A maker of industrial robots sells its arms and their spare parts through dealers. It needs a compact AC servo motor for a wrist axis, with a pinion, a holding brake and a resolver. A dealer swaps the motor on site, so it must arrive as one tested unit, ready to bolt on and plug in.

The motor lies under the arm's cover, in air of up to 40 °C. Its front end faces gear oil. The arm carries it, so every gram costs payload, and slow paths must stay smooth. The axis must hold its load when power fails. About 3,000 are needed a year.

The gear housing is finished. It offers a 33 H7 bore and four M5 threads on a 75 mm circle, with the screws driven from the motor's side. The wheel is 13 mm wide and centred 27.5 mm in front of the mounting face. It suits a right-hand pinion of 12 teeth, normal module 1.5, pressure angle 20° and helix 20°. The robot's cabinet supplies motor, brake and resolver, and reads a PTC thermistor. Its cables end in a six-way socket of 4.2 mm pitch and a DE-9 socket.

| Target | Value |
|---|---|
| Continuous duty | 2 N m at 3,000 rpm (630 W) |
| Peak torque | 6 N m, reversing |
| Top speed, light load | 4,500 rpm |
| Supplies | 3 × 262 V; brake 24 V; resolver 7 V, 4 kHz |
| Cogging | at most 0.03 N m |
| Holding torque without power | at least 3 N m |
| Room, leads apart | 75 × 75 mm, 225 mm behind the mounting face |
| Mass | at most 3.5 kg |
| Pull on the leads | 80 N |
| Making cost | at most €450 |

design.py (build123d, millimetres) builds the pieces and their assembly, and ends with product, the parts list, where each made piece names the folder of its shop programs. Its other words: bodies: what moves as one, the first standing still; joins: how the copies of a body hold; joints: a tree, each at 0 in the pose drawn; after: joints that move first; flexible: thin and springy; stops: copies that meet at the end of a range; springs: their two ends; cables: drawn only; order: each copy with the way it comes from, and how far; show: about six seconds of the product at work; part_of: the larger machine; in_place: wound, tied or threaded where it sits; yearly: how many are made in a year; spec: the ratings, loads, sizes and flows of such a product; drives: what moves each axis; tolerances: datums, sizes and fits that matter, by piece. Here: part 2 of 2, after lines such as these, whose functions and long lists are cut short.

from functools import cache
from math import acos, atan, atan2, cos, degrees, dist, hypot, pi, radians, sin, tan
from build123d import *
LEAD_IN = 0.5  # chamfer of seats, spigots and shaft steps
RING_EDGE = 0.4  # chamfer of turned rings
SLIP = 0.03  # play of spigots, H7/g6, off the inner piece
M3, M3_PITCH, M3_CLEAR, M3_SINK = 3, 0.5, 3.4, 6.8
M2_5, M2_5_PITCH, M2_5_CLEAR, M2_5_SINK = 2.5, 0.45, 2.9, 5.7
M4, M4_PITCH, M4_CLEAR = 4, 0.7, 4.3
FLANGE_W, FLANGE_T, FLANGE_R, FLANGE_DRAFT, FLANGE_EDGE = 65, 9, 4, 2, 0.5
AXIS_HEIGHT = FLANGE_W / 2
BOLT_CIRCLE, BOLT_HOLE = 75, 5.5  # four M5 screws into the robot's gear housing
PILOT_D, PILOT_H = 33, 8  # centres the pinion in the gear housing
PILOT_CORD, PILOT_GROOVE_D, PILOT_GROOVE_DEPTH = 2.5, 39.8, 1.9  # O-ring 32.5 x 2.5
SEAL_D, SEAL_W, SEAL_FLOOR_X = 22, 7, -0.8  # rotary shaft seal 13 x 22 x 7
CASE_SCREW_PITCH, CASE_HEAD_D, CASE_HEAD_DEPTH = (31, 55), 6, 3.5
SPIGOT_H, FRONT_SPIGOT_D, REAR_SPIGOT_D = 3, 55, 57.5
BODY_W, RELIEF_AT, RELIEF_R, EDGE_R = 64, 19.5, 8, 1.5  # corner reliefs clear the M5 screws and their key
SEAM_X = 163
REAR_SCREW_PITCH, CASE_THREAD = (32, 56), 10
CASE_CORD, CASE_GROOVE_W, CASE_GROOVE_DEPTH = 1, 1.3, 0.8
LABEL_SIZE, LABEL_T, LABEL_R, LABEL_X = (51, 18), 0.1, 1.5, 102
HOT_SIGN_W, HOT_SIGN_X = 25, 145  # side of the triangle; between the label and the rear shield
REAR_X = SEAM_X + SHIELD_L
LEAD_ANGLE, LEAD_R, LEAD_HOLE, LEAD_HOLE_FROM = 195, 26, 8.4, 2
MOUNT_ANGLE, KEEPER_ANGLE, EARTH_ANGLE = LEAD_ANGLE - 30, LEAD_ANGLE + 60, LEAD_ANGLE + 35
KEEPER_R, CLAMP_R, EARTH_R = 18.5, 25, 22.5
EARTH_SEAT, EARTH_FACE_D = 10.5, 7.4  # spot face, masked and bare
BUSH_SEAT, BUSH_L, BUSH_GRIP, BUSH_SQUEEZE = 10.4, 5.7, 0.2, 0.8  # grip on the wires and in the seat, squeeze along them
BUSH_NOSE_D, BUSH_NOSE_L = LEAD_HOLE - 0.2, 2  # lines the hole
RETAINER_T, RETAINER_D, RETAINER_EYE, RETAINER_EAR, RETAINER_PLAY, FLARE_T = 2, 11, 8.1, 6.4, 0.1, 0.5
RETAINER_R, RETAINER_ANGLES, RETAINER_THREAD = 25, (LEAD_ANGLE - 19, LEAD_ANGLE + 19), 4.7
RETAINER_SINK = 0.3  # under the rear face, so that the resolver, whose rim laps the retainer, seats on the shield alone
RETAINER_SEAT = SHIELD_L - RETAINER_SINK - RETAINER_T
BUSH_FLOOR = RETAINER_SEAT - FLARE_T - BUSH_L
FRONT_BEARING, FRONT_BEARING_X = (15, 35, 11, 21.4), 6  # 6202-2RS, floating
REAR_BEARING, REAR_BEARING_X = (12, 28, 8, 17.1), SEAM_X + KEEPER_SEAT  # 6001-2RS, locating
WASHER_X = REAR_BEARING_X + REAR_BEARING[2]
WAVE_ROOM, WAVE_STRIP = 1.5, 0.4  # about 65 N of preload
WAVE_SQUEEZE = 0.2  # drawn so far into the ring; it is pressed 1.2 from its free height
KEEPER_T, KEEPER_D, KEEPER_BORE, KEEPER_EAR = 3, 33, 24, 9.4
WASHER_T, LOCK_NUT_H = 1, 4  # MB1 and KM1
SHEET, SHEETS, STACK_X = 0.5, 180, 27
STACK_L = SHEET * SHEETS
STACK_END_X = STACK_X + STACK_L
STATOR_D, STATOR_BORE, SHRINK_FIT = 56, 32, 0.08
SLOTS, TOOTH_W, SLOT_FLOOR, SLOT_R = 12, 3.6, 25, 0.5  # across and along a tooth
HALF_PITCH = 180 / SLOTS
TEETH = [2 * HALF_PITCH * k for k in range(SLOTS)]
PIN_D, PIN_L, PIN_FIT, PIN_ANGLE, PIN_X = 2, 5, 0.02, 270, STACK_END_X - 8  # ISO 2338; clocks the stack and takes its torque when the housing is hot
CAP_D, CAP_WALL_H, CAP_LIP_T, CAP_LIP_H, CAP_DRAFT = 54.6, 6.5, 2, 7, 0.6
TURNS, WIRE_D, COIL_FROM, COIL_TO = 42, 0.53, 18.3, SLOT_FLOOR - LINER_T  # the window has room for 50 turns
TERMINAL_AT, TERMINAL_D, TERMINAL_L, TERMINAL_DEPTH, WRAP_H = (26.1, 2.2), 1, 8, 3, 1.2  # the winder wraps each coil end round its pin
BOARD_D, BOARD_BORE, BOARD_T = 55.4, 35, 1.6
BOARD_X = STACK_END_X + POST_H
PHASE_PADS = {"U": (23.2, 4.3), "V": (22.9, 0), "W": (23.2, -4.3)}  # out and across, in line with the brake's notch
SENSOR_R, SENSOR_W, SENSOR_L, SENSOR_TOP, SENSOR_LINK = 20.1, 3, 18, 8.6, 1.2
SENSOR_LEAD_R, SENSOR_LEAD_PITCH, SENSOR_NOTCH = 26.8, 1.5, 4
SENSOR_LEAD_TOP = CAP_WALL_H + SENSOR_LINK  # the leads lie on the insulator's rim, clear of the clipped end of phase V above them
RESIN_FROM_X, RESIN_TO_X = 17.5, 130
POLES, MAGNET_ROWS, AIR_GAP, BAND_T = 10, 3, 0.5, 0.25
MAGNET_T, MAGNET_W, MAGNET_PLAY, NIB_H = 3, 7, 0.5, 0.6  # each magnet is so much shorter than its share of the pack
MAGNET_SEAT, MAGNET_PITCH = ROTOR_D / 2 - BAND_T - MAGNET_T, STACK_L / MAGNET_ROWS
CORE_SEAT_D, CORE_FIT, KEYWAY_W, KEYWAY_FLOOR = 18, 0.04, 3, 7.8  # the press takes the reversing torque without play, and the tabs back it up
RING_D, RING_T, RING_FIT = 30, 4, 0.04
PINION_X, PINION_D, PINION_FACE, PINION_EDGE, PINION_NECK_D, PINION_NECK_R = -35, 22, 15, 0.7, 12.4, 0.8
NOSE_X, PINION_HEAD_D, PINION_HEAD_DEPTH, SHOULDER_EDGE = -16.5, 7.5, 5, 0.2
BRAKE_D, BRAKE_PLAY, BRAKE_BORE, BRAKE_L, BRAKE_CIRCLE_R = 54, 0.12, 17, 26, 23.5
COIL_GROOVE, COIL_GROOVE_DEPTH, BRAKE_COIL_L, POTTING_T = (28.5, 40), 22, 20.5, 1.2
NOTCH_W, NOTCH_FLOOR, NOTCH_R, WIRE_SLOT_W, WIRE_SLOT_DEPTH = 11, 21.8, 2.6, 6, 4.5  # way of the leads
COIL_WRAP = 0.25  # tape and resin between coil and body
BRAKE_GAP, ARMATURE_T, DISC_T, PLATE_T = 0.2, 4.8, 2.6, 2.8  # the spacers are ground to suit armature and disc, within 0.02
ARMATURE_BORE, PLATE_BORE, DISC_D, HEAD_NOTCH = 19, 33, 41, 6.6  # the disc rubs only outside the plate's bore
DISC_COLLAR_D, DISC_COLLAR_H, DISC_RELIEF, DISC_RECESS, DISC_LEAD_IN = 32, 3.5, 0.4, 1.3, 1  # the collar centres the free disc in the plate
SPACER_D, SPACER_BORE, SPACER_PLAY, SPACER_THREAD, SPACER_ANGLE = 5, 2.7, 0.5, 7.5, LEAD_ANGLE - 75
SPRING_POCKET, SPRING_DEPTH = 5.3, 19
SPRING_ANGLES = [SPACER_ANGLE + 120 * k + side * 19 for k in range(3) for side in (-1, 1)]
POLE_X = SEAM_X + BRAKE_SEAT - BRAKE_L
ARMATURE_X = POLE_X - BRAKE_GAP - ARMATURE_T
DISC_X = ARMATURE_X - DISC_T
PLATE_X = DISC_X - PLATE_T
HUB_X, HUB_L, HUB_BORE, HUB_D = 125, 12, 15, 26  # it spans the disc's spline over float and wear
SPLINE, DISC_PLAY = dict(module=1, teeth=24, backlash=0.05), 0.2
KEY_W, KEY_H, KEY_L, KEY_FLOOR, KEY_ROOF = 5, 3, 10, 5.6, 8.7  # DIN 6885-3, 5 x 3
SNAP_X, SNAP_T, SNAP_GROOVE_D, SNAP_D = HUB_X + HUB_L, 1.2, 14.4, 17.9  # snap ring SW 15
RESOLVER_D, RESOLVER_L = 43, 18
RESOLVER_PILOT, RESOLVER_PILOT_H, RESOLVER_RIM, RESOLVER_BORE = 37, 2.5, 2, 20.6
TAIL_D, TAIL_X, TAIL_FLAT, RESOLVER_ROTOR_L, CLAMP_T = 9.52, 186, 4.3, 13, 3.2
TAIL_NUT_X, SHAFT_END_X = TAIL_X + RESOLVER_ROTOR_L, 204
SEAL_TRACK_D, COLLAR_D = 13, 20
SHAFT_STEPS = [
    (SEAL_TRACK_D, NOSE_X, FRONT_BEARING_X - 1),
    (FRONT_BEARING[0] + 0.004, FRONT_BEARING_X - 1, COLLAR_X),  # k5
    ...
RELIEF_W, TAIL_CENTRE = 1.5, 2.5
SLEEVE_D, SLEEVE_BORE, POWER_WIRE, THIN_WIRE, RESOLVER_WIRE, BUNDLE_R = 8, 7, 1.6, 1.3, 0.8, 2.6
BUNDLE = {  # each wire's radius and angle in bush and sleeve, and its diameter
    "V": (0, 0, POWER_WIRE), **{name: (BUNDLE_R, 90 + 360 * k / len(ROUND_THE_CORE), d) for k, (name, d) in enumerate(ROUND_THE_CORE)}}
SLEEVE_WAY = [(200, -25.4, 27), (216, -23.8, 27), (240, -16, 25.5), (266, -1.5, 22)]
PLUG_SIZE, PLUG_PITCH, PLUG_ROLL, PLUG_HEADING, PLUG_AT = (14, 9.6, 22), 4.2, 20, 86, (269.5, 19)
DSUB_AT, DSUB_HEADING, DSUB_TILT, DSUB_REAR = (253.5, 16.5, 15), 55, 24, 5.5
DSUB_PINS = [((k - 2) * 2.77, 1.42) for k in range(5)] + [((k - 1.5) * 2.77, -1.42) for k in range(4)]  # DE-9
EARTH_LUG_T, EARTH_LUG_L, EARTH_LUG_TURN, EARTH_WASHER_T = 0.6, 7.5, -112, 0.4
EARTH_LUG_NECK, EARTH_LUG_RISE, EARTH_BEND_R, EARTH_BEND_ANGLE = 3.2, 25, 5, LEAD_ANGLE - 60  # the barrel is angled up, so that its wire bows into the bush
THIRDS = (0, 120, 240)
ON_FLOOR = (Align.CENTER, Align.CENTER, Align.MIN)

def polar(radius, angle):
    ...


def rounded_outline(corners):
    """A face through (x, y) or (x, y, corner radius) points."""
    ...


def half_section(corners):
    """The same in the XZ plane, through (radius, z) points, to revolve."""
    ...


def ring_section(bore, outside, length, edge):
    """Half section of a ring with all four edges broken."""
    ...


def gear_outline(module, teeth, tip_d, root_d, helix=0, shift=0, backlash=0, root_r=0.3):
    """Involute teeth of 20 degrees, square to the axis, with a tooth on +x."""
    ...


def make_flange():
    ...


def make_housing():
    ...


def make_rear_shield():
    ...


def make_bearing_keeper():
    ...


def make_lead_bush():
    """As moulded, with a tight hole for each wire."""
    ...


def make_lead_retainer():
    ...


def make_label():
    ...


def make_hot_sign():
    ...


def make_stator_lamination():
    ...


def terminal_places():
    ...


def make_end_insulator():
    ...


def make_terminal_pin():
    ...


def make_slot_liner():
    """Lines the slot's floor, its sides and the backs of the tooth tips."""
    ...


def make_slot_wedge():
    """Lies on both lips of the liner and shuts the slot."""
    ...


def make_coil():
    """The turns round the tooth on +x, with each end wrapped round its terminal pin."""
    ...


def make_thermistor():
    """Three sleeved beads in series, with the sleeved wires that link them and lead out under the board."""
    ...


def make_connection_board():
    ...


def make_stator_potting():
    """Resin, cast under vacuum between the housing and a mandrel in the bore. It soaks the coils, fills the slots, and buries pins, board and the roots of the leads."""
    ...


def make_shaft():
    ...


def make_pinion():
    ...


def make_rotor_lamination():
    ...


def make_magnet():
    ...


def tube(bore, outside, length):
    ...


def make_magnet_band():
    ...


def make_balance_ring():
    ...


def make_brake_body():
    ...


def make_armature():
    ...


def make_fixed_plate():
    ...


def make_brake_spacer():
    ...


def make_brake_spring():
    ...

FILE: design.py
def make_friction_disc(stock=0):
    """A rubbing ring on a splined collar, whose bore is coned toward the hub that enters it."""
    rim, ring, collar, tips, roots = DISC_D / 2, PLATE_BORE / 2, DISC_COLLAR_D / 2, HUB_D / 2 - 1.8, HUB_D / 2 + 0.2
    web, floor, mouth = DISC_T - DISC_RELIEF, DISC_T - DISC_RECESS, roots + 0.5
    with BuildPart() as disc:
        revolve(half_section([
            (tips - 0.5, DISC_LEAD_IN - DISC_COLLAR_H), (mouth, -DISC_COLLAR_H), (collar - 0.2, -DISC_COLLAR_H), (collar, 0), (ring, 0), *([(ring, -stock)] if stock else []), (rim, -stock),
            (rim, DISC_T + stock), (ring, DISC_T + stock), (ring, web), (mouth + 0.3, web), (mouth, floor), (tips - 0.5, floor)]), Axis.Z)
        extrude(gear_outline(SPLINE["module"], SPLINE["teeth"], 2 * roots, 2 * tips, backlash=-DISC_PLAY, root_r=0.2), DISC_COLLAR_H + DISC_T, both=True, mode=Mode.SUBTRACT)
    return disc.part


def make_brake_hub():
    with BuildPart() as hub:
        extrude(gear_outline(tip_d=HUB_D + 0.2, root_d=HUB_D - 4.5 * SPLINE["module"], root_r=0.4, **SPLINE), HUB_L)
        revolve(ring_section(HUB_BORE, HUB_D, HUB_L, RING_EDGE), Axis.Z, mode=Mode.INTERSECT)
        Box(KEY_ROOF, KEY_W, HUB_L, align=(Align.MIN, Align.CENTER, Align.MIN), mode=Mode.SUBTRACT)
    return hub.part


def make_brake_coil():
    return tube(COIL_GROOVE[0] + 2 * COIL_WRAP, COIL_GROOVE[1] - 2 * COIL_WRAP, BRAKE_COIL_L)


def make_potting():
    with BuildPart() as potting:
        add(tube(*COIL_GROOVE, POTTING_T))
    return potting.part


# ---------------------------------------------------------------- bought parts

def screw(size, length, head, socket, socket_depth):
    """head: (radius, z) from the shank outward and up to the crown."""
    tip = 0.12 * size
    with BuildPart() as part:
        revolve(half_section([(0, -length), (size / 2 - tip, -length), (size / 2, tip - length), *head, (0, head[-1][1])]), Axis.Z)
        with BuildSketch(Plane.XY.offset(head[-1][1])):
            RegularPolygon(socket / 2, 6, major_radius=False)
        extrude(amount=-socket_depth, mode=Mode.SUBTRACT)
    return part.part


def make_cap_screw(length, size=M3):  # ISO 4762
    head, socket = {M3: (5.5, 2.5), M4: (7, 3)}[size]
    return screw(size, length, [(size / 2, 0), (head / 2, 0), (head / 2, 0.9 * size), (0.45 * head, size)], socket, 0.55 * size)


def make_button_screw(length, size=M3):  # ISO 7380
    head, height, socket = {M2_5: (4.7, 1.4, 1.5), M3: (5.7, 1.65, 2)}[size]
    dome = [(r * head / 2, z * height) for r, z in ((1, 0), (1, 0.15), (0.91, 0.4), (0.7, 0.76), (0.44, 1))]
    return screw(size, length, [(size / 2, 0), *dome], socket, 0.6 * height)


def make_countersunk_screw(size, length):  # ISO 10642
    return screw(size, length, [(size / 2, -0.62 * size), (1.12 * size, 0)], 0.64 * size, 0.42 * size)


def make_inner_ring(bearing):
    bore, _, width, shoulder = bearing
    with BuildPart() as ring:
        add(tube(bore, shoulder, width))
        with Locations((0, 0, width / 2)):
            Torus(shoulder / 2 + 0.16 * width, 0.25 * width + 0.02, mode=Mode.SUBTRACT)  # raceway
    return ring.part


def make_outer_ring(bearing):
    _, outside, width, shoulder = bearing
    with BuildPart() as ring:
        add(tube(shoulder + 0.6, outside, width))
        chamfer(ring.edges().filter_by(GeomType.CIRCLE).group_by(SortBy.RADIUS)[-1], 0.3)
        with Locations((0, 0, width / 2)):
            Torus(shoulder / 2 + 0.16 * width, 0.25 * width)
    return ring.part


def make_o_ring(bore, cord):
    with BuildPart() as ring:
        Torus((bore + cord) / 2, cord / 2)
    return ring.part


def make_oil_seal():
    lip, case = SEAL_TRACK_D / 2 - 0.1, SEAL_D / 2 + 0.05
    with BuildPart() as seal:  # the open side faces the gear oil
        revolve(half_section([(case - 1.2, 0), (case, 0), (case, SEAL_W - 0.5), (case - 0.5, SEAL_W), (lip + 0.5, SEAL_W), (lip + 0.9, 4),
                              (lip, 2), (lip + 0.7, 1), (lip + 2.3, 1), (lip + 2.3, 5.5), (case - 1.2, 5.5)]), Axis.Z)
    return seal.part


def make_wave_spring():
    steps, swing = 36, (WAVE_ROOM + WAVE_SQUEEZE - WAVE_STRIP) / 2
    rims = [Edge.make_spline([Vector(*polar(r, 360 * k / steps), swing * (1 - cos(6 * pi * k / steps))) for k in range(steps)], periodic=True) for r in (14, 17.2)]
    with BuildPart() as spring:
        add(Solid.extrude(Face.make_surface_from_curves(*rims), (0, 0, WAVE_STRIP)))
    return spring.part


def make_lock_nut():  # KM1
    with BuildPart() as nut:
        revolve(half_section([(6, 0), (8.5, 0), (11, 1.4), (11, LOCK_NUT_H), (6, LOCK_NUT_H)]), Axis.Z)
        with PolarLocations(11, 4):
            Box(4, 3, LOCK_NUT_H, align=ON_FLOOR, mode=Mode.SUBTRACT)
    return nut.part


def make_tab_washer():  # MB1, one tab turned into the nut
    with BuildPart() as washer:
        revolve(half_section([(6.05, 0), (8.5, 0), (12.2, 1.7), (11.8, 2.6), (8.5, WASHER_T), (6.05, WASHER_T)]), Axis.Z)
        with PolarLocations(11.3, 9):
            Box(4, 4, 3, align=ON_FLOOR, mode=Mode.SUBTRACT)
        with Locations((TAIL_FLAT + 0.2, 0)):
            Box(2, KEYWAY_W - 0.1, WASHER_T, align=(Align.MIN, Align.CENTER, Align.MIN))
        with Locations((-11.5, 0)):
            Box(2.8, 5, 3, align=ON_FLOOR, mode=Mode.SUBTRACT)
        with Locations((-9.6, 0, 0.9)):
            Box(1, 2.8, 3, align=ON_FLOOR)
    return washer.part


def make_key():
    with BuildPart() as key:
        with BuildSketch(Plane.YZ):
            SlotOverall(KEY_L, KEY_W, rotation=90)
        extrude(amount=KEY_H)
    return key.part


def make_snap_ring():
    with BuildPart() as ring:
        add(tube(SNAP_GROOVE_D, SNAP_D, SNAP_T))
        with Locations((-SNAP_D / 2, 0)):
            Box(5, 2, SNAP_T, align=ON_FLOOR, mode=Mode.SUBTRACT)
    return ring.part


def make_tail_nut():  # ISO 4035 M8 x 0.75
    with BuildPart() as nut:
        with BuildSketch():
            RegularPolygon(6.5, 6, major_radius=False)
        extrude(amount=4)
        revolve(half_section([(4, 0), (6.5, 0), (7.6, 0.8), (7.6, 3.2), (6.5, 4), (4, 4)]), Axis.Z, mode=Mode.INTERSECT)
    return nut.part


def make_resolver_stator():
    r, pilot, bore, groove = RESOLVER_D / 2, (RESOLVER_PILOT - SLIP) / 2, RESOLVER_BORE / 2, RESOLVER_RIM + 1.4
    with BuildPart() as stator:
        revolve(half_section([
            (13.5, 0.2 - RESOLVER_PILOT_H), (pilot - LEAD_IN, 0.2 - RESOLVER_PILOT_H), (pilot, 0.7 - RESOLVER_PILOT_H), (pilot, 0), (r, 0), (r, RESOLVER_RIM),
            (r - 1.4, RESOLVER_RIM), (r - 1.4, groove), (r, groove), (r, RESOLVER_L - 0.6), (r - 0.6, RESOLVER_L), (r - 2, RESOLVER_L),
            (r - 2, RESOLVER_L - 1), (bore, RESOLVER_L - 1), (bore, 2), (13.5, 2)]), Axis.Z)
    return stator.part


def make_resolver_label():
    return tube(RESOLVER_D, RESOLVER_D + 2 * LABEL_T, RESOLVER_L - RESOLVER_RIM - 4.5)


def make_resolver_rotor():
    with BuildPart() as rotor:
        revolve(ring_section(TAIL_D, RESOLVER_BORE - 0.6, RESOLVER_ROTOR_L, 0.3), Axis.Z)
        with Locations((TAIL_FLAT + 0.05, 0, RELIEF_W)):
            Box(1, 4, RESOLVER_ROTOR_L - 2 * RELIEF_W, align=(Align.MIN, Align.CENTER, Align.MIN))
    return rotor.part


def make_resolver_clamp():
    """A lever that stands on its heel and on the resolver's rim, with the screw between them."""
    with BuildPart() as clamp:
        revolve(half_section([(1.6, 0), (3.3, 0), (3.3, RESOLVER_RIM), (4.7, RESOLVER_RIM), (4.7, CLAMP_T), (1.6, CLAMP_T)]), Axis.Z)
        with Locations((3.3, 0)):
            Box(3, 10, CLAMP_T, align=(Align.MIN, Align.CENTER, Align.MIN), mode=Mode.SUBTRACT)
        with Locations((1.7, 0)):
            Box(10, 10, 0.3, align=(Align.MAX, Align.CENTER, Align.MIN), mode=Mode.SUBTRACT)
    return clamp.part


def make_stator_pin():  # ISO 2338
    with BuildPart() as pin:
        Cylinder(PIN_D / 2, PIN_L, align=ON_FLOOR)
        chamfer(pin.edges().filter_by(GeomType.CIRCLE), 0.2)
    return pin.part


def make_earth_washer():  # DIN 6798 A 3.2, pressed flat
    return tube(3.2, 6, EARTH_WASHER_T)


def lug_mouth():
    """The end of the earth lug's barrel, facing along the wire."""
    return Plane(Pos(EARTH_LUG_NECK, 0) * Rot(0, -EARTH_LUG_RISE, 0) * Pos(EARTH_LUG_L - EARTH_LUG_NECK, 0, 1.2) * Plane.YZ.location)


def make_earth_lug():
    with BuildPart() as lug:
        with BuildSketch():
            Circle(2.8)
            Rectangle(EARTH_LUG_NECK, 2, align=(Align.MIN, Align.CENTER))
            Circle(1.6, mode=Mode.SUBTRACT)
        extrude(amount=EARTH_LUG_T)
        with BuildSketch(lug_mouth()):
            with Locations((0, -1.2)):
                Rectangle(2, EARTH_LUG_T, align=(Align.CENTER, Align.MIN))
        extrude(amount=EARTH_LUG_NECK - EARTH_LUG_L)
        with BuildSketch(lug_mouth()):
            Circle(1.2)
        extrude(amount=-3.5)
    return lug.part


def make_power_plug():
    """Six ways in two rows, keyed by a rib; the wires enter at z = 0."""
    width, height, length = PLUG_SIZE
    with BuildPart() as plug:
        Box(width, height, length, align=ON_FLOOR)
        for z, band in ((0, 3.5), (length - 5, 5)):
            with BuildSketch(Plane.XY.offset(z)):
                RectangleRounded(width + 2, height + 2, 0.6)
            extrude(amount=band)
        with Locations((0, height / 2 + 1, length - 2)):
            Box(width + 1, 1.6, 1.4)  # catch for the latch
        with Locations((width / 2, 0, 0)):
            Box(2, 1.5, length, align=ON_FLOOR)
        with GridLocations(PLUG_PITCH, PLUG_PITCH, 3, 2):
            Box(3.2, 3.2, length, align=ON_FLOOR, mode=Mode.SUBTRACT)
    return plug.part


def make_power_contact():
    with BuildPart() as contact:
        with Locations((0, 0, 1)):
            Cylinder(1.1, 5, align=ON_FLOOR)
        with Locations((0, 0, 6)):
            Box(3.2, 3.2, 4, align=ON_FLOOR)
            Box(1.1, 1.1, 14, align=ON_FLOOR)
    return contact.part


def d_shape(width, height):
    lean = height * tan(radians(10)) / 2
    return rounded_outline([(x * (width / 2 + y * lean), y * height / 2, 2.4) for x, y in ((-1, -1), (1, -1), (1, 1), (-1, 1))])


def make_dsub_shell():  # DE-9 plug, IEC 60807
    with BuildPart() as shell:
        with BuildSketch():
            RectangleRounded(30.8, 12.5, 1)
            with GridLocations(25, 0, 2, 1):
                Circle(1.55, mode=Mode.SUBTRACT)
        extrude(amount=-0.8)
        extrude(d_shape(17.4, 9.2), 6)
        extrude(d_shape(18.8, 10.7), -4)
        extrude(d_shape(16.5, 8.3), 6, both=True, mode=Mode.SUBTRACT)
    return shell.part


def make_dsub_insert():
    with BuildPart() as insert:
        extrude(Pos(0, 0, 0.5) * d_shape(16.5, 8.3), -DSUB_REAR - 0.5)
        with Locations(*DSUB_PINS):
            Hole(0.5)
    return insert.part


def make_dsub_pin():
    with BuildPart() as pin:
        revolve(half_section([(0, -DSUB_REAR - 1), (0.5, -DSUB_REAR - 1), (0.5, 5), (0.2, 5.4), (0, 5.4)]), Axis.Z)
    return pin.part


# ---------------------------------------------------------------- places

AXIS = Location(Plane(origin=(0, 0, AXIS_HEIGHT), x_dir=(0, 1, 0), z_dir=(1, 0, 0)))
FLIP = Rot(180, 0, 0)
ALONG = Vector(1, 0, 0)


def at(x, angle=0, radius=0):
    return AXIS * Rot(0, 0, angle) * Pos(radius, 0, x)


def spot(x, angle=0, radius=0, across=0):
    return (at(x, angle, radius) * Pos(0, across, 0)).position


SLEEVE_START, SLEEVE_STRAIGHT = spot(SEAM_X + RETAINER_SEAT - FLARE_T, LEAD_ANGLE, LEAD_R), ALONG * (FLARE_T + RETAINER_T + RETAINER_SINK + 1)
SLEEVE_PATH = Wire([
    Edge.make_line(SLEEVE_START, SLEEVE_START + SLEEVE_STRAIGHT),
    Edge.make_spline([SLEEVE_START + SLEEVE_STRAIGHT, *map(Vector, SLEEVE_WAY)], [ALONG, Vector(0.82, 0.55, -0.17)])])


def make_lead_sleeve():
    with BuildPart() as sleeve:
        with BuildSketch(Plane.YZ):
            Circle(SLEEVE_D / 2)
            Circle(SLEEVE_BORE / 2, mode=Mode.SUBTRACT)
        sweep(path=Pos(-SLEEVE_START) * SLEEVE_PATH)
        with BuildSketch(Plane.YZ):  # the braid's end, spread under the retainer
            Circle(BUSH_SEAT / 2 - 0.1)
            Circle((SLEEVE_D + SLEEVE_BORE) / 4, mode=Mode.SUBTRACT)
        extrude(amount=FLARE_T)
    return sleeve.part


PLUG_LIFT = (PLUG_SIZE[0] / 2 + 0.4) * sin(radians(PLUG_ROLL)) + (PLUG_SIZE[1] / 2 + 0.4) * cos(radians(PLUG_ROLL)) + 0.6
PLUG = Pos(*PLUG_AT, PLUG_LIFT) * Rot(0, 0, PLUG_HEADING + 90) * Rot(90, 0, 0) * Rot(0, 0, PLUG_ROLL)
PLUG_WAYS = [PLUG * Pos(PLUG_PITCH * i, PLUG_PITCH * j) for j in (0.5, -0.5) for i in (-1, 0, 1)]
DSUB = Pos(*DSUB_AT) * Rot(0, 0, DSUB_HEADING) * Rot(-DSUB_TILT, 0, 0)
FLANGE_SCREWS, SHIELD_SCREWS = ([Pos(i * wide, j * high) for i in (-0.5, 0.5) for j in (-0.5, 0.5)] for wide, high in (CASE_SCREW_PITCH, REAR_SCREW_PITCH))
EARTH_LUG = at(SEAM_X + EARTH_SEAT - EARTH_WASHER_T, EARTH_ANGLE, EARTH_R) * Rot(0, 0, EARTH_LUG_TURN) * FLIP
STACK_MID_X = STACK_X + STACK_L / 2

if __name__ == "__main__":
    stator_lamination, rotor_lamination = make_stator_lamination(), make_rotor_lamination()
    end_insulator, slot_liner, coil, magnet = make_end_insulator(), make_slot_liner(), make_coil(), make_magnet()
    balance_ring, brake_spring, brake_spacer = make_balance_ring(), make_brake_spring(), make_brake_spacer()
    flange_screw, shield_screw, brake_screw = make_cap_screw(12), make_button_screw(30), make_cap_screw(35)
    keeper_screw, plate_screw = make_countersunk_screw(M3, 8), make_countersunk_screw(M2_5, 16)
    clamp, clamp_screw, power_contact, dsub_pin = make_resolver_clamp(), make_button_screw(8), make_power_contact(), make_dsub_pin()
    slot_wedge, terminal_pin, retainer_screw = make_slot_wedge(), make_terminal_pin(), make_button_screw(6, M2_5)
    assembly = Compound(children=[
        at(FLANGE_T) * make_housing(),  # Housing-1
        at(0) * make_flange(),  # Flange-1
        at(SEAM_X) * make_rear_shield(),  # Rear shield-1
        *[at(CASE_HEAD_DEPTH) * place * FLIP * flange_screw for place in FLANGE_SCREWS],  # Flange screw
        *[at(REAR_X) * place * shield_screw for place in SHIELD_SCREWS],  # Shield screw
        at(PILOT_GROOVE_DEPTH - PILOT_CORD / 2) * make_o_ring(PILOT_D - 0.5, PILOT_CORD),  # Pilot O-ring-1
        at(FLANGE_T + CASE_GROOVE_DEPTH / 2) * make_o_ring(FRONT_SPIGOT_D, CASE_CORD),  # Front O-ring-1
        at(SEAM_X - CASE_GROOVE_DEPTH / 2) * make_o_ring(REAR_SPIGOT_D - 0.5, CASE_CORD),  # Rear O-ring-1
        at(SEAL_FLOOR_X - SEAL_W) * make_oil_seal(),  # Oil seal-1
        Pos(LABEL_X, 0, AXIS_HEIGHT + BODY_W / 2) * make_label(),  # Label-1
        Pos(HOT_SIGN_X, 0, AXIS_HEIGHT + BODY_W / 2) * make_hot_sign(),  # Hot sign-1
        *[at(STACK_X + SHEET * k) * stator_lamination for k in range(SHEETS)],  # Stator lamination
        at(PIN_X, PIN_ANGLE, BODY_W / 2 - PIN_L) * Rot(0, 90, 0) * make_stator_pin(),  # Stator pin-1
        at(STACK_X) * FLIP * end_insulator,  # End insulator-1
        at(STACK_END_X) * end_insulator,  # End insulator-2
        *[at(STACK_MID_X, a + HALF_PITCH) * slot_liner for a in TEETH],  # Slot liner
        *[at(STACK_MID_X, a) * coil for a in TEETH],  # Coil
        *[at(STACK_MID_X, a + HALF_PITCH) * slot_wedge for a in TEETH],  # Slot wedge
        *[at(STACK_END_X + CAP_WALL_H - TERMINAL_DEPTH) * Pos(*place) * terminal_pin for place in terminal_places()],  # Terminal pin
        at(STACK_END_X + SENSOR_TOP) * make_thermistor(),  # Thermistor-1
        at(BOARD_X) * make_connection_board(),  # Connection board-1
        at(0) * make_stator_potting(),  # Stator potting-1
        at(0) * make_shaft(),  # Shaft-1
        at(PINION_X) * make_pinion(),  # Pinion-1
        at(PINION_X + PINION_HEAD_DEPTH) * FLIP * make_cap_screw(40, M4),  # Pinion screw-1
        *[at(STACK_X + SHEET * k) * rotor_lamination for k in range(SHEETS)],  # Rotor lamination
        *[at(STACK_X + MAGNET_PLAY / 2 + MAGNET_PITCH * row, 360 * k / POLES) * magnet for row in range(MAGNET_ROWS) for k in range(POLES)],  # Magnet
        at(STACK_X) * make_magnet_band(),  # Magnet band-1
        at(STACK_X - RING_T) * balance_ring,  # Balance ring-1
        at(STACK_END_X) * balance_ring,  # Balance ring-2
        at(FRONT_BEARING_X) * make_inner_ring(FRONT_BEARING),  # Front bearing inner ring-1
        at(FRONT_BEARING_X) * make_outer_ring(FRONT_BEARING),  # Front bearing outer ring-1
        at(FRONT_BEARING_X - WAVE_ROOM) * make_wave_spring(),  # Wave spring-1
        at(REAR_BEARING_X) * make_inner_ring(REAR_BEARING),  # Rear bearing inner ring-1
        at(REAR_BEARING_X) * make_outer_ring(REAR_BEARING),  # Rear bearing outer ring-1
        at(REAR_BEARING_X, KEEPER_ANGLE) * FLIP * make_bearing_keeper(),  # Bearing keeper-1
        *[at(REAR_BEARING_X - KEEPER_T, KEEPER_ANGLE + a, KEEPER_R) * FLIP * keeper_screw for a in THIRDS],  # Keeper screw
        at(WASHER_X) * make_tab_washer(),  # Tab washer-1
        at(WASHER_X + WASHER_T) * make_lock_nut(),  # Lock nut-1
        at(POLE_X) * make_brake_body(),  # Brake body-1
        at(POLE_X + COIL_GROOVE_DEPTH - BRAKE_COIL_L) * make_brake_coil(),  # Brake coil-1
        at(POLE_X + COIL_GROOVE_DEPTH - BRAKE_COIL_L - POTTING_T) * make_potting(),  # Potting-1
        *[at(POLE_X - BRAKE_GAP, a, BRAKE_CIRCLE_R) * brake_spring for a in SPRING_ANGLES],  # Brake spring
        *[at(DISC_X, SPACER_ANGLE + a, BRAKE_CIRCLE_R) * brake_spacer for a in THIRDS],  # Brake spacer
        at(ARMATURE_X) * make_armature(),  # Armature-1
        at(DISC_X) * make_friction_disc(),  # Friction disc-1
        at(PLATE_X) * make_fixed_plate(),  # Fixed plate-1
        *[at(PLATE_X, SPACER_ANGLE + a, BRAKE_CIRCLE_R) * FLIP * plate_screw for a in THIRDS],  # Plate screw
        *[at(POLE_X, MOUNT_ANGLE + a, BRAKE_CIRCLE_R) * FLIP * brake_screw for a in THIRDS],  # Brake screw
        at(HUB_X) * make_brake_hub(),  # Brake hub-1
        at(HUB_X + HUB_L / 2, 0, KEY_FLOOR) * make_key(),  # Key-1
        at(SNAP_X) * make_snap_ring(),  # Snap ring-1
        at(REAR_X) * make_resolver_stator(),  # Resolver stator-1
        at(REAR_X + RESOLVER_RIM + 1.5) * make_resolver_label(),  # Resolver label-1
        at(TAIL_X) * make_resolver_rotor(),  # Resolver rotor-1
        at(TAIL_NUT_X) * make_tail_nut(),  # Tail nut-1
        *[at(REAR_X, KEEPER_ANGLE + a, CLAMP_R) * clamp for a in THIRDS],  # Resolver clamp
        *[at(REAR_X + CLAMP_T, KEEPER_ANGLE + a, CLAMP_R) * clamp_screw for a in THIRDS],  # Clamp screw
        EARTH_LUG * make_earth_lug(),  # Earth lug-1
        EARTH_LUG * Pos(0, 0, -EARTH_WASHER_T) * make_earth_washer(),  # Earth washer-1
        EARTH_LUG * Pos(0, 0, EARTH_LUG_T) * make_cap_screw(6),  # Earth screw-1
        at(SEAM_X + BUSH_FLOOR, LEAD_ANGLE, LEAD_R) * make_lead_bush(),  # Lead bush-1
        Pos(SLEEVE_START) * make_lead_sleeve(),  # Lead sleeve-1
        at(SEAM_X + RETAINER_SEAT) * make_lead_retainer(),  # Lead retainer-1
        *[at(REAR_X - RETAINER_SINK, a, RETAINER_R) * retainer_screw for a in RETAINER_ANGLES],  # Retainer screw
        PLUG * make_power_plug(),  # Power plug-1
        *[way * power_contact for way in PLUG_WAYS],  # Power contact
        DSUB * make_dsub_shell(),  # Signal plug shell-1
        DSUB * make_dsub_insert(),  # Signal plug insert-1
        *[DSUB * Pos(*pin) * dsub_pin for pin in DSUB_PINS],  # Signal pin
    ])


# ---------------------------------------------------------------- wiring

def heading(place):
    return (place * Pos(0, 0, 1)).position - place.position


def way(angle, axial=0, radial=0, across=0):
    return (spot(axial, angle, radial, across) - spot(0)).normalized()


def cable(diameter, finish, points):
    return {"d": diameter, "finish": finish, "through": [["frame", [round(v, 2) for v in p], [round(v, 3) for v in Vector(d).normalized()]] for p, d in points]}


def along_notch(radius, across, start):
    """Past the brake, in its notch."""
    return [(spot(x, LEAD_ANGLE, radius, across), ALONG) for x in (start, SEAM_X + LEAD_HOLE_FROM)]


def along_sleeve(name):
    """Through bush and sleeve, at that wire's place in the bundle."""
    radius, angle, _ = BUNDLE[name]
    out, across = polar(radius, angle)
    points = [(spot(SEAM_X + BUSH_FLOOR - BUSH_NOSE_L, LEAD_ANGLE, LEAD_R + out, across), ALONG)]
    for k in range(8):
        centre, ahead = SLEEVE_PATH.position_at(k / 7), SLEEVE_PATH.tangent_at(k / 7)
        side = Vector(0, 0, 1).cross(ahead).normalized()
        a, b = polar(radius, LEAD_ANGLE + angle)
        points.append((centre + side * a + ahead.cross(side) * b, ahead))
    return points


def into_plug(number):
    return [((PLUG_WAYS[number] * Pos(0, 0, z)).position, heading(PLUG)) for z in (-1, 1)]


def into_dsub(number):
    return [((DSUB * Pos(*DSUB_PINS[number - 1], -DSUB_REAR - 1)).position, heading(DSUB))]


def phase_wire(name, number):
    pad = [(spot(BOARD_X + BOARD_T, LEAD_ANGLE, *PHASE_PADS[name]), ALONG)]
    return cable(POWER_WIRE, "#d8c25a rubber", pad + along_notch(*PHASE_PADS[name], PLATE_X) + along_sleeve(name) + into_plug(number))


def brake_wire(across, name, number):
    exit_point = [(spot(POLE_X + WIRE_SLOT_DEPTH / 2, LEAD_ANGLE, COIL_GROOVE[1] / 2 - COIL_WRAP, across), way(LEAD_ANGLE, radial=1))]
    return cable(THIN_WIRE, "black rubber", exit_point + along_notch(24.2, across, POLE_X + 7) + along_sleeve(name) + into_plug(number))


def sensor_wire(side, name, pin):
    across = side * SENSOR_LEAD_PITCH / 2
    through_resin = [(spot(x, LEAD_ANGLE, SENSOR_LEAD_R, across), ALONG) for x in (STACK_END_X + SENSOR_LEAD_TOP, RESIN_TO_X)]
    loop = [(Vector(p) + Vector(across, -across, 0), d) for p, d in (
        ((273.3, 2.5, 17.5), (0.2, 0, -1)), ((269.5, -1, 10.8), (-0.7, -0.2, -0.6)), ((262.5, 3, 5.5), (-0.6, 0.8, -0.2)))]
    return cable(THIN_WIRE, "#e6d9a8 rubber", through_resin + along_notch(LEAD_R, across, POLE_X) + along_sleeve(name) + loop + into_dsub(pin))

def earth_wire():
    mouth, ahead, sleeve = EARTH_LUG * lug_mouth().location, way(EARTH_BEND_ANGLE, radial=1), along_sleeve("earth")
    centre = sleeve[0][0] - ahead * EARTH_BEND_R
    bow = [(centre + (ahead * s - ALONG * c) * EARTH_BEND_R, ahead * c + ALONG * s) for c, s in (polar(1, a) for a in (0, 30, 60))]
    return cable(POWER_WIRE, "#9db52c rubber", [(mouth.position, heading(mouth))] + bow + sleeve + into_plug(3))


def resolver_wire(k, pin):
    shift = Vector(0, (k - 2.5) * RESOLVER_WIRE, 0)
    floor = [(Vector(p) + shift, d) for p, d in (((216, -5.5, 8.5), (1, -0.15, -0.5)), ((230, -6.5, 4.2), (1, 0.15, -0.15)), ((243, 0, 3), (0.8, 0.6, -0.1)))]
    return cable(RESOLVER_WIRE, ("#e0b020 rubber", "#d8c25a rubber")[k % 2], [(spot(REAR_X + RESOLVER_L - 1, 255, 17.5) + shift, ALONG)] + floor + into_dsub(pin))


def copies(name, count):
    return [f"{name}-{k + 1}" for k in range(count)]


def one_by_one(names, direction, travel):
    return [{"put": [name], "from": direction, "travel": travel} for name in names]


FRONT, REAR = [-1, 0, 0], [1, 0, 0]
STATOR_SHEETS, ROTOR_SHEETS = copies("Stator lamination", SHEETS), copies("Rotor lamination", SHEETS)
MAGNETS, COILS, LINERS = copies("Magnet", POLES * MAGNET_ROWS), copies("Coil", SLOTS), copies("Slot liner", SLOTS)
WEDGES, TERMINALS = copies("Slot wedge", SLOTS), copies("Terminal pin", 2 * SLOTS)
ORANGE = "#f2701c paint"
RESOLVER = "brushless resolver 43 mm, one speed, 7 V 4 kHz"
SIGNAL_PLUG = "D-sub DE-9 plug"

product = {
    "name": "Robot axis servo motor with pinion",
    "yearly": 3000,
    "pieces": {
        "Housing": {"folder": "housing", "material": "aluminium 6063-T6", "finish": ORANGE},
        "Flange": {"folder": "flange", "material": "aluminium A356", "finish": ORANGE, "inside": "aluminium"},  # mounting face and pilot are bare too
        "Rear shield": {"folder": "rear_shield", "material": "aluminium A356", "finish": ORANGE, "inside": "aluminium"},
        "Label": {"folder": "label", "material": "PET", "finish": "white plastic"},  # it states the cooling time
        "Hot sign": {"bought": "hot-surface warning sign, adhesive polyester for 150 C, 25 mm", "material": "PET", "finish": "#f5c400 plastic"},
        "Stator lamination": {"folder": "stator_lamination", "material": "electrical steel M400-50A", "finish": "steel"},
        "End insulator": {"folder": "end_insulator", "material": "PPS-GF40", "finish": "black plastic"},  # V0 by nature; it bears the thermistor's 150 C for good
        "Connection board": {"folder": "connection_board", "material": "FR4", "finish": "green plastic"},
        "Shaft": {"folder": "shaft", "material": "alloy steel 42CrMo4", "finish": "steel"},
        "Pinion": {"folder": "pinion", "material": "case-hardening steel 16MnCr5", "finish": "steel"},
        "Rotor lamination": {"folder": "rotor_lamination", "material": "electrical steel M400-50A", "finish": "steel"},
        "Balance ring": {"folder": "balance_ring", "material": "brass C360", "finish": "brass"},
        "Bearing keeper": {"folder": "bearing_keeper", "material": "structural steel S355", "finish": "zinc steel"},
        "Brake body": {"folder": "brake_body", "material": "mild steel S235", "finish": "zinc steel"},
        "Armature": {"folder": "armature", "material": "mild steel S235", "finish": "zinc steel"},  # its ground faces stay bare, like those of the fixed plate
        "Fixed plate": {"folder": "fixed_plate", "material": "mild steel S235", "finish": "zinc steel"},
        "Brake spacer": {"folder": "brake_spacer", "material": "stainless steel 303", "finish": "stainless steel"},
        "Brake spring": {"folder": "brake_spring", "material": "spring steel", "finish": "steel"},
        "Friction disc": {"folder": "friction_disc", "material": "bakelite", "finish": "dark grey plastic"},  # moulded brake lining of aramid and brass in phenolic resin, friction 0.4 at least to 200 C
        "Brake hub": {"folder": "brake_hub", "material": "steel C45", "finish": "blackened steel"},
        "Lead bush": {"folder": "lead_bush", "material": "rubber FKM", "finish": "black rubber"},
        "Lead retainer": {"folder": "lead_retainer", "material": "structural steel S355", "finish": "zinc steel"},
        "Coil": {"bought": f"enamelled copper wire {WIRE_D} mm, class H, {TURNS} turns", "material": "copper", "finish": "copper", "grams": 17.5},
        "Slot liner": {"bought": "creased slot channel of aramid laminate 0.25 mm, class H, cut to length", "material": "aramid paper", "finish": "#efe9d5 plastic", "grams": 0.7},
        "Slot wedge": {"bought": "slot wedge strip of glass laminate 4.7 x 1, class H, cut to length", "material": "glass fibre", "finish": "#c9c79a plastic", "grams": 0.8},
        "Terminal pin": {"bought": "tinned bobbin pin 1 x 8 with a knurled foot", "material": "phosphor bronze", "finish": "zinc steel", "grams": 0.05},
        "Thermistor": {"bought": "triple PTC thermistor 150 C, DIN 44082, beads and leads with reinforced insulation, 4 kV", "material": "PTFE", "finish": "white plastic", "grams": 1},
        "Stator potting": {"bought": "epoxy potting resin, mineral-filled, class H, 1 W/m K", "material": "resin", "finish": "black plastic", "grams": 68},
        "Magnet": {"bought": "NdFeB magnet N45SH 29.5 x 7 x 3", "material": "NdFeB", "finish": "nickel", "grams": 4.4},
        "Magnet band": {"bought": "glass fibre banding tape with epoxy", "material": "glass fibre", "finish": "#c9c79a plastic", "grams": 3.6},
        "Brake coil": {"bought": "self-bonding copper wire 0.28 mm, class H, 1100 turns, taped: brake coil 24 V 17 W", "material": "copper", "finish": "copper", "grams": 66},
        "Potting": {"bought": "epoxy potting resin, class H", "material": "resin", "finish": "black plastic", "grams": 1},
        "Stator pin": {"bought": "ISO2338 2x5"},
        "Front bearing inner ring": {"bought": "BEARING 6202"},
        "Front bearing outer ring": {"bought": "BEARING 6202"},
        "Rear bearing inner ring": {"bought": "BEARING 6001"},
        "Rear bearing outer ring": {"bought": "BEARING 6001"},
        "Wave spring": {"bought": "wave spring washer 34.4 x 28 x 0.4, free height 2.7, for a 35 mm bearing", "material": "spring steel", "finish": "blackened steel", "flexible": True},
        "Tab washer": {"bought": "tab washer MB1, DIN 5406", "material": "steel", "finish": "steel"},
        "Lock nut": {"bought": "slotted lock nut KM1, M12 x 1, DIN 981", "material": "steel", "finish": "steel",
                     "threads": [{"male": False, "d": REAR_BEARING[0], "pitch": 1, "from": [0, 0, 0], "to": [0, 0, LOCK_NUT_H]}]},
        "Key": {"bought": "parallel key 5 x 3 x 10, DIN 6885-3", "material": "steel C45", "finish": "steel"},
        "Snap ring": {"bought": "snap ring SW 15 for shafts", "material": "spring steel", "finish": "blackened steel", "flexible": True},
        "Oil seal": {"bought": "rotary shaft seal 13 x 22 x 7 FKM", "material": "rubber FKM", "finish": "black rubber"},
        "Pilot O-ring": {"bought": "ORING 32.5x2.5", "material": "rubber FKM"},
        "Front O-ring": {"bought": "ORING 55x1", "material": "rubber FKM"},
        "Rear O-ring": {"bought": "ORING 57x1", "material": "rubber FKM"},
        "Resolver stator": {"bought": RESOLVER, "material": "steel", "finish": "steel", "grams": 105},
        "Resolver label": {"bought": RESOLVER, "material": "PET", "finish": "#1c6ea4 plastic", "grams": 0.2},
        "Resolver rotor": {"bought": RESOLVER, "material": "steel", "finish": "steel", "grams": 22},
        "Resolver clamp": {"bought": "synchro clamp for M3", "material": "stainless steel 303", "finish": "stainless steel"},
        "Tail nut": {"bought": "ISO4035 M8x0.75"},
        "Flange screw": {"bought": "ISO4762 M3x12"},
        "Shield screw": {"bought": "ISO7380 M3x30"},
        "Brake screw": {"bought": "ISO4762 M3x35"},
        "Pinion screw": {"bought": "ISO4762 M4x40"},  # 12.9, at 4 N m
        "Retainer screw": {"bought": "ISO7380 M2.5x6"},
        "Earth screw": {"bought": "ISO4762 M3x6"},
        "Keeper screw": {"bought": "ISO10642 M3x8"},
        "Plate screw": {"bought": "ISO10642 M2.5x16"},
        "Clamp screw": {"bought": "ISO7380 M3x8"},
        "Earth lug": {"bought": "crimp ring terminal M3, 0.5 mm2, angled", "material": "copper", "finish": "zinc steel"},
        "Earth washer": {"bought": "serrated lock washer M3, DIN 6798 A", "material": "spring steel", "finish": "zinc steel"},
        "Lead sleeve": {"bought": "acrylic-coated glass sleeving, class F, bore 7", "material": "glass fibre", "finish": "#dcc814 plastic", "grams": 1.5, "flexible": True},
        "Power plug": {"bought": "plug housing, 6 ways at 4.2 mm, keyed, 600 V 9 A", "material": "PA6 V0", "finish": "black plastic"},
        "Power contact": {"bought": "crimp pin terminal 9 A", "material": "brass C260", "finish": "zinc steel", "grams": 0.15},
        "Signal plug shell": {"bought": SIGNAL_PLUG, "material": "steel", "finish": "zinc steel", "grams": 4},
        "Signal plug insert": {"bought": SIGNAL_PLUG, "material": "PBT-GF30 V0", "finish": "black plastic", "grams": 1},
        "Signal pin": {"bought": SIGNAL_PLUG, "material": "brass C260", "finish": "brass", "grams": 0.1},
    },
    "tolerances": {  # the bands within which the press and shrink fits keep their grip
        "Shaft": {"features": [{"at": [-CORE_SEAT_D / 2, 0, STACK_MID_X], "size": [0, 0.008]},  # ground with the bearings' seats, which are k5
                               *[{"at": [-d / 2, 0, (start + end) / 2], "size": [-0.003, 0.005]} for d, start, end in (SHAFT_STEPS[1], SHAFT_STEPS[6])]]},
        "Rotor lamination": {"features": [{"at": [(CORE_FIT - CORE_SEAT_D) / 2, 0, SHEET / 2], "size": [-0.028, 0.028]}]},
        "Balance ring": {"features": [{"at": [(RING_FIT - CORE_SEAT_D) / 2, 0, RING_T / 2], "size": "JS7"}]},
        "Stator lamination": {"features": [{"at": [-STATOR_D / 2, 0, SHEET / 2], "size": [-0.04, 0.04]}]},
        "Housing": {"features": [{"at": [(SHRINK_FIT - STATOR_D) / 2, 0, STACK_MID_X - FLANGE_T], "size": "H6"}]},
    },
    "bodies": {
        "frame": ["Housing-1"],
        "rotor": ["Shaft-1", "Pinion-1", "Pinion screw-1", *ROTOR_SHEETS, *MAGNETS, "Magnet band-1", *copies("Balance ring", 2), "Front bearing inner ring-1", "Rear bearing inner ring-1",
                  "Tab washer-1", "Lock nut-1", "Brake hub-1", "Key-1", "Snap ring-1", "Resolver rotor-1", "Tail nut-1",
                  "Friction disc-1"],  # the disc also floats along the hub's spline by the brake's gap
        "armature": ["Armature-1"],
    },
    "joins": [
        *[[sheet, "Housing-1", "press"] for sheet in STATOR_SHEETS],  # shrunk in
        ["Stator pin-1", "Housing-1", "press"],
        *[[a, b, "glue"] for pack in (STATOR_SHEETS, ROTOR_SHEETS) for a, b in zip(pack, pack[1:])],  # bonding varnish
        *[[coil, cap, "tie"] for coil in COILS for cap in copies("End insulator", 2)],
        *[[pin, "End insulator-2", "press"] for pin in TERMINALS],
        *[[pin, name, "solder"] for k, pin in enumerate(TERMINALS) for name in (COILS[k // 2], "Connection board-1")],
        *[["Stator potting-1", name, "glue"] for name in ["Housing-1", "Connection board-1", *COILS, *LINERS, *WEDGES]],  # the thermistor is shut in by the resin
        *[[name, "Shaft-1", "press"] for name in [*ROTOR_SHEETS, *copies("Balance ring", 2), "Pinion-1", "Front bearing inner ring-1", "Rear bearing inner ring-1"]],
        *[[name, "Magnet band-1", "glue"] for name in MAGNETS],  # they are also bonded to the laminations, between the nibs
        ["Pilot O-ring-1", "Flange-1", "press"],  # only stretched over the pilot
        ["Snap ring-1", "Shaft-1", "snap"],
        ["Brake coil-1", "Brake body-1", "glue"],
        ["Potting-1", "Brake body-1", "glue"],
        ["Oil seal-1", "Flange-1", "press"],
        ["Lead bush-1", "Rear shield-1", "press"],
        ["Label-1", "Housing-1", "glue"],
        ["Hot sign-1", "Housing-1", "glue"],
        *[[contact, "Power plug-1", "press"] for contact in copies("Power contact", 6)],  # they latch by lances
    ],
    "joints": [
        {"name": "brake", "type": "slide", "on": "frame", "moves": "armature", "at": spot(ARMATURE_X), "axis": REAR, "range": [0, BRAKE_GAP]},
        {"name": "shaft", "type": "hinge", "on": "frame", "moves": "rotor", "at": spot(STACK_MID_X), "axis": REAR, "after": {"brake": BRAKE_GAP}},
    ],
    "stops": [
        {"joint": "brake", "at": 0, "between": ["Armature-1", "Friction disc-1"]},
        {"joint": "brake", "at": BRAKE_GAP, "between": ["Armature-1", "Brake body-1"]},
    ],
    "springs": [{"copy": name, "from": ["frame", spot(POLE_X + SPRING_DEPTH, a, BRAKE_CIRCLE_R)], "to": ["armature", spot(POLE_X - BRAKE_GAP, a, BRAKE_CIRCLE_R)]}
                for name, a in zip(copies("Brake spring", 6), SPRING_ANGLES)],
    # Brake: springs of 270 N on two faces at 18.6 mm hold 4 N m, but only 2 N m at half the lining's friction, where 3 are needed; so the cabinet must test it.
    # Its coil, at 130 C and 21.6 V, pulls 450 N across the new gap of 0.2, and lifts the armature until wear has widened that to 0.33.
    # Winding: 2.7 ohm a phase; 0.94 N m/A cold and 0.86 hot. At rated load it loses 68 W, and the motor 108 W in all;
    # on a gear housing that sheds as much as a 250 mm plate, in air of 40 C, the case reaches 114 C and the winding 129 C.
    "drives": [
        {"joint": "shaft", "by": ["Coil-1", "Magnet-1"], "rated": 2, "peak": 6, "speed": 27000, "brake": True},  # all coils on all magnets; 4500 rpm at light load
    ],
    # The rails come from the robot's cabinet, which has their fuses, and whose stop circuit cuts the drive's output and the brake supply together.
    # Motor: servo drive with current limit, 3 x 262 V, 2.4 A rated, 7.5 A peak; power plug 1 to 3, wires of 0.5 mm2, to U, V and W of the connection board.
    # Earth: power plug 4, 0.5 mm2, to its own screw on a bare spot face in the rear shield; the bare joint faces earth housing and flange.
    # Brake: brake output, 24 V 0.75 A; power plug 5 and 6, 0.2 mm2, to the brake coil.
    # Resolver: measuring board, 7 V 4 kHz 70 mA; signal plug 1 and 6 excite it, 2 and 7 return the sine, 3 and 8 the cosine.
    # Thermistor, a bead in each phase: the drive's isolated PTC input, 2.5 V 1 mA; signal plug 5 and 9, by double-insulated leads.
    # All eight leads are of 600 V PTFE wire.
    "cables": [
        *[phase_wire(name, number) for number, name in enumerate(PHASE_PADS)],
        earth_wire(),
        brake_wire(2.15, "brake +", 4),
        brake_wire(-2.15, "brake -", 5),
        sensor_wire(-1, "PTC 1", 5),
        sensor_wire(1, "PTC 2", 9),
        *[resolver_wire(k, pin) for k, pin in enumerate((1, 6, 2, 7, 3, 8))],
    ],
    # All screws but the earth screw, and the tail nut, are set with thread locker.
    "order": [
        *[{"group": name, "steps": [{"put": pack[:1]}, *one_by_one(pack[1:], REAR, 5)]}  # in the die, a sheet a stroke
          for name, pack in (("stator pack", STATOR_SHEETS), ("rotor pack", ROTOR_SHEETS))],
        {"group": "pinned insulator", "steps": [{"put": ["End insulator-2"]}, {"put": TERMINALS, "from": REAR, "travel": 10}]},
        {"group": "stator", "steps": [
            {"put": ["@stator pack"]},
            {"put": LINERS, "from": REAR, "travel": 100},
            {"put": ["End insulator-1"], "from": FRONT, "travel": 10},
            {"put": ["@pinned insulator"], "from": REAR, "travel": 10},
            {"put": COILS, "in_place": "wound"},
            {"put": WEDGES, "from": REAR, "travel": 110},
            {"put": ["Thermistor-1"], "from": REAR, "travel": 25},
            {"put": ["Connection board-1"], "from": REAR, "travel": 10}]},  # with its three leads soldered in
        {"group": "brake", "steps": [
            {"put": ["Brake body-1"]},
            {"put": ["Brake coil-1"], "from": FRONT, "travel": 20},
            {"put": ["Potting-1"], "in_place": "poured"},
            {"put": copies("Brake spring", 6), "from": FRONT, "travel": 20},
            {"put": copies("Brake spacer", 3), "from": FRONT, "travel": 10},
            *one_by_one(["Armature-1", "Friction disc-1", "Fixed plate-1"], FRONT, 15),
            {"put": copies("Plate screw", 3), "from": FRONT, "travel": 20}]},
        {"group": "rear", "steps": [
            {"put": ["Rear shield-1"]},
            *one_by_one(["Earth washer-1", "Earth lug-1", "Earth screw-1"], FRONT, 25),
            {"put": ["Rear bearing inner ring-1", "Rear bearing outer ring-1"], "from": FRONT, "travel": 25},
            {"put": ["Bearing keeper-1"], "from": FRONT, "travel": 20},
            {"put": copies("Keeper screw", 3), "from": FRONT, "travel": 25},
            {"put": ["Rear O-ring-1"], "from": FRONT, "travel": 30}]},
        {"group": "wound housing", "steps": [
            {"put": ["Housing-1"]},
            {"put": ["Stator pin-1"], "from": way(PIN_ANGLE, radial=1), "travel": 10},
            {"put": ["@stator"], "from": REAR, "travel": 155},
            {"put": ["Stator potting-1"], "in_place": "poured"}]},  # flange end down, on a mandrel whose foot shuts the housing
        {"group": "sealed flange", "steps": [{"put": ["Flange-1"]}, {"put": ["Oil seal-1"], "from": FRONT, "travel": 25}]},
        {"group": "lead sleeve", "steps": [{"put": ["Lead retainer-1"]}, {"put": ["Lead sleeve-1"], "in_place": "threaded"}]},  # its end is then spread
        {"group": "signal plug", "steps": [{"put": ["Signal plug shell-1", "Signal plug insert-1", *copies("Signal pin", 9)]}]},
        # The motor is built up round its shaft, which stands in the press's nest until the pinion is in, so that no press force passes through a bearing's balls.
        {"put": ["Shaft-1"]},
        *one_by_one(["Balance ring-1", "@rotor pack"], REAR, 190),
        *[{"put": [name], "from": way(360 * k / POLES, radial=1), "travel": 10} for k, name in enumerate(MAGNETS)],
        {"put": ["Balance ring-2"], "from": REAR, "travel": 100},
        {"put": ["Magnet band-1"], "in_place": "wound"},
        {"put": ["Key-1"], "from": way(0, radial=1), "travel": 10},
        *one_by_one(["Brake hub-1", "Snap ring-1"], REAR, 85),
        {"put": ["@brake"], "from": REAR, "travel": 80},  # released, in full view and with no force, until its disc is on the hub's spline
        {"put": ["@rear"], "from": REAR, "travel": 50},  # the press bears on the bearing's inner ring
        {"put": copies("Brake screw", 3), "from": FRONT, "travel": 50},
        *one_by_one(["Tab washer-1", "Lock nut-1"], REAR, 30),  # the washer's tab is turned in after the nut is tight
        # From here the shaft stands on its tail, 19 clear of the shield, and the housing comes down over it on guide posts.
        # While the brake is still outside, the stator's leads are laid in its notch and through the shield; they are drawn taut as it closes.
        {"put": ["@wound housing"], "from": FRONT, "travel": 185},
        {"put": copies("Shield screw", 4), "from": REAR, "travel": 35},  # driven from below, past the anvil
        {"put": ["Front bearing inner ring-1", "Front bearing outer ring-1"], "from": FRONT, "travel": 40},  # the press bears on the inner ring
        *one_by_one(["Front O-ring-1", "Wave spring-1"], FRONT, 30),
        {"put": ["@sealed flange"], "from": FRONT, "travel": 40},  # the seal's lip is greased, and rides up the nose's chamfer
        {"put": copies("Flange screw", 4), "from": FRONT, "travel": 20},
        {"put": ["Pinion-1"], "from": FRONT, "travel": 25},
        {"put": ["Pinion screw-1"], "from": FRONT, "travel": 50},
        *one_by_one(["Lead bush-1", "@lead sleeve"], REAR, 25),
        {"put": copies("Retainer screw", 2), "from": REAR, "travel": 10},
        {"put": ["Pilot O-ring-1"], "from": FRONT, "travel": 40},
        {"put": ["Resolver rotor-1", "Resolver stator-1", "Resolver label-1"], "from": REAR, "travel": 25},
        {"put": ["Tail nut-1"], "from": REAR, "travel": 10},
        *[{"put": [name], "from": way(KEEPER_ANGLE + a, radial=1), "travel": 10} for name, a in zip(copies("Resolver clamp", 3), THIRDS)],
        {"put": copies("Clamp screw", 3), "from": REAR, "travel": 25},
        {"put": ["Power plug-1"], "from": [0, 1, 0], "travel": 20},
        {"put": copies("Power contact", 6), "from": heading(PLUG) * -1, "travel": 21},
        {"put": ["@signal plug"], "from": [0, 0, 1], "travel": 30},
        {"put": ["Hot sign-1"], "from": [0, 0, 1], "travel": 10},
        {"put": ["Label-1"], "from": [0, 0, 1], "travel": 10},  # after the brake is run in and its torque and release are tested
    ],
    "show": [
        {"move": {"brake": BRAKE_GAP}, "seconds": 0.5},
        {"move": {"shaft": 720}, "seconds": 2.5},
        {"move": {"shaft": 0}, "seconds": 2.5},
        {"move": {"brake": 0}, "seconds": 0.5},
    ],
    "part_of": "industrial robot",
    "spec": {
        "grams": 2800,
        "volts": 262, "watts": 630,  # from the servo drive, not from the mains; output at 3000 rpm
        "mates": [["Flange-1", f"PCD {BOLT_CIRCLE}"]],
        "loads": [{"joint": "shaft", "newton_metres": 6}, {"on": "Pinion-1", "newtons": 680, "way": [0, 0, -1], "at": spot(PINION_X + PINION_FACE / 2)}],
    },
}
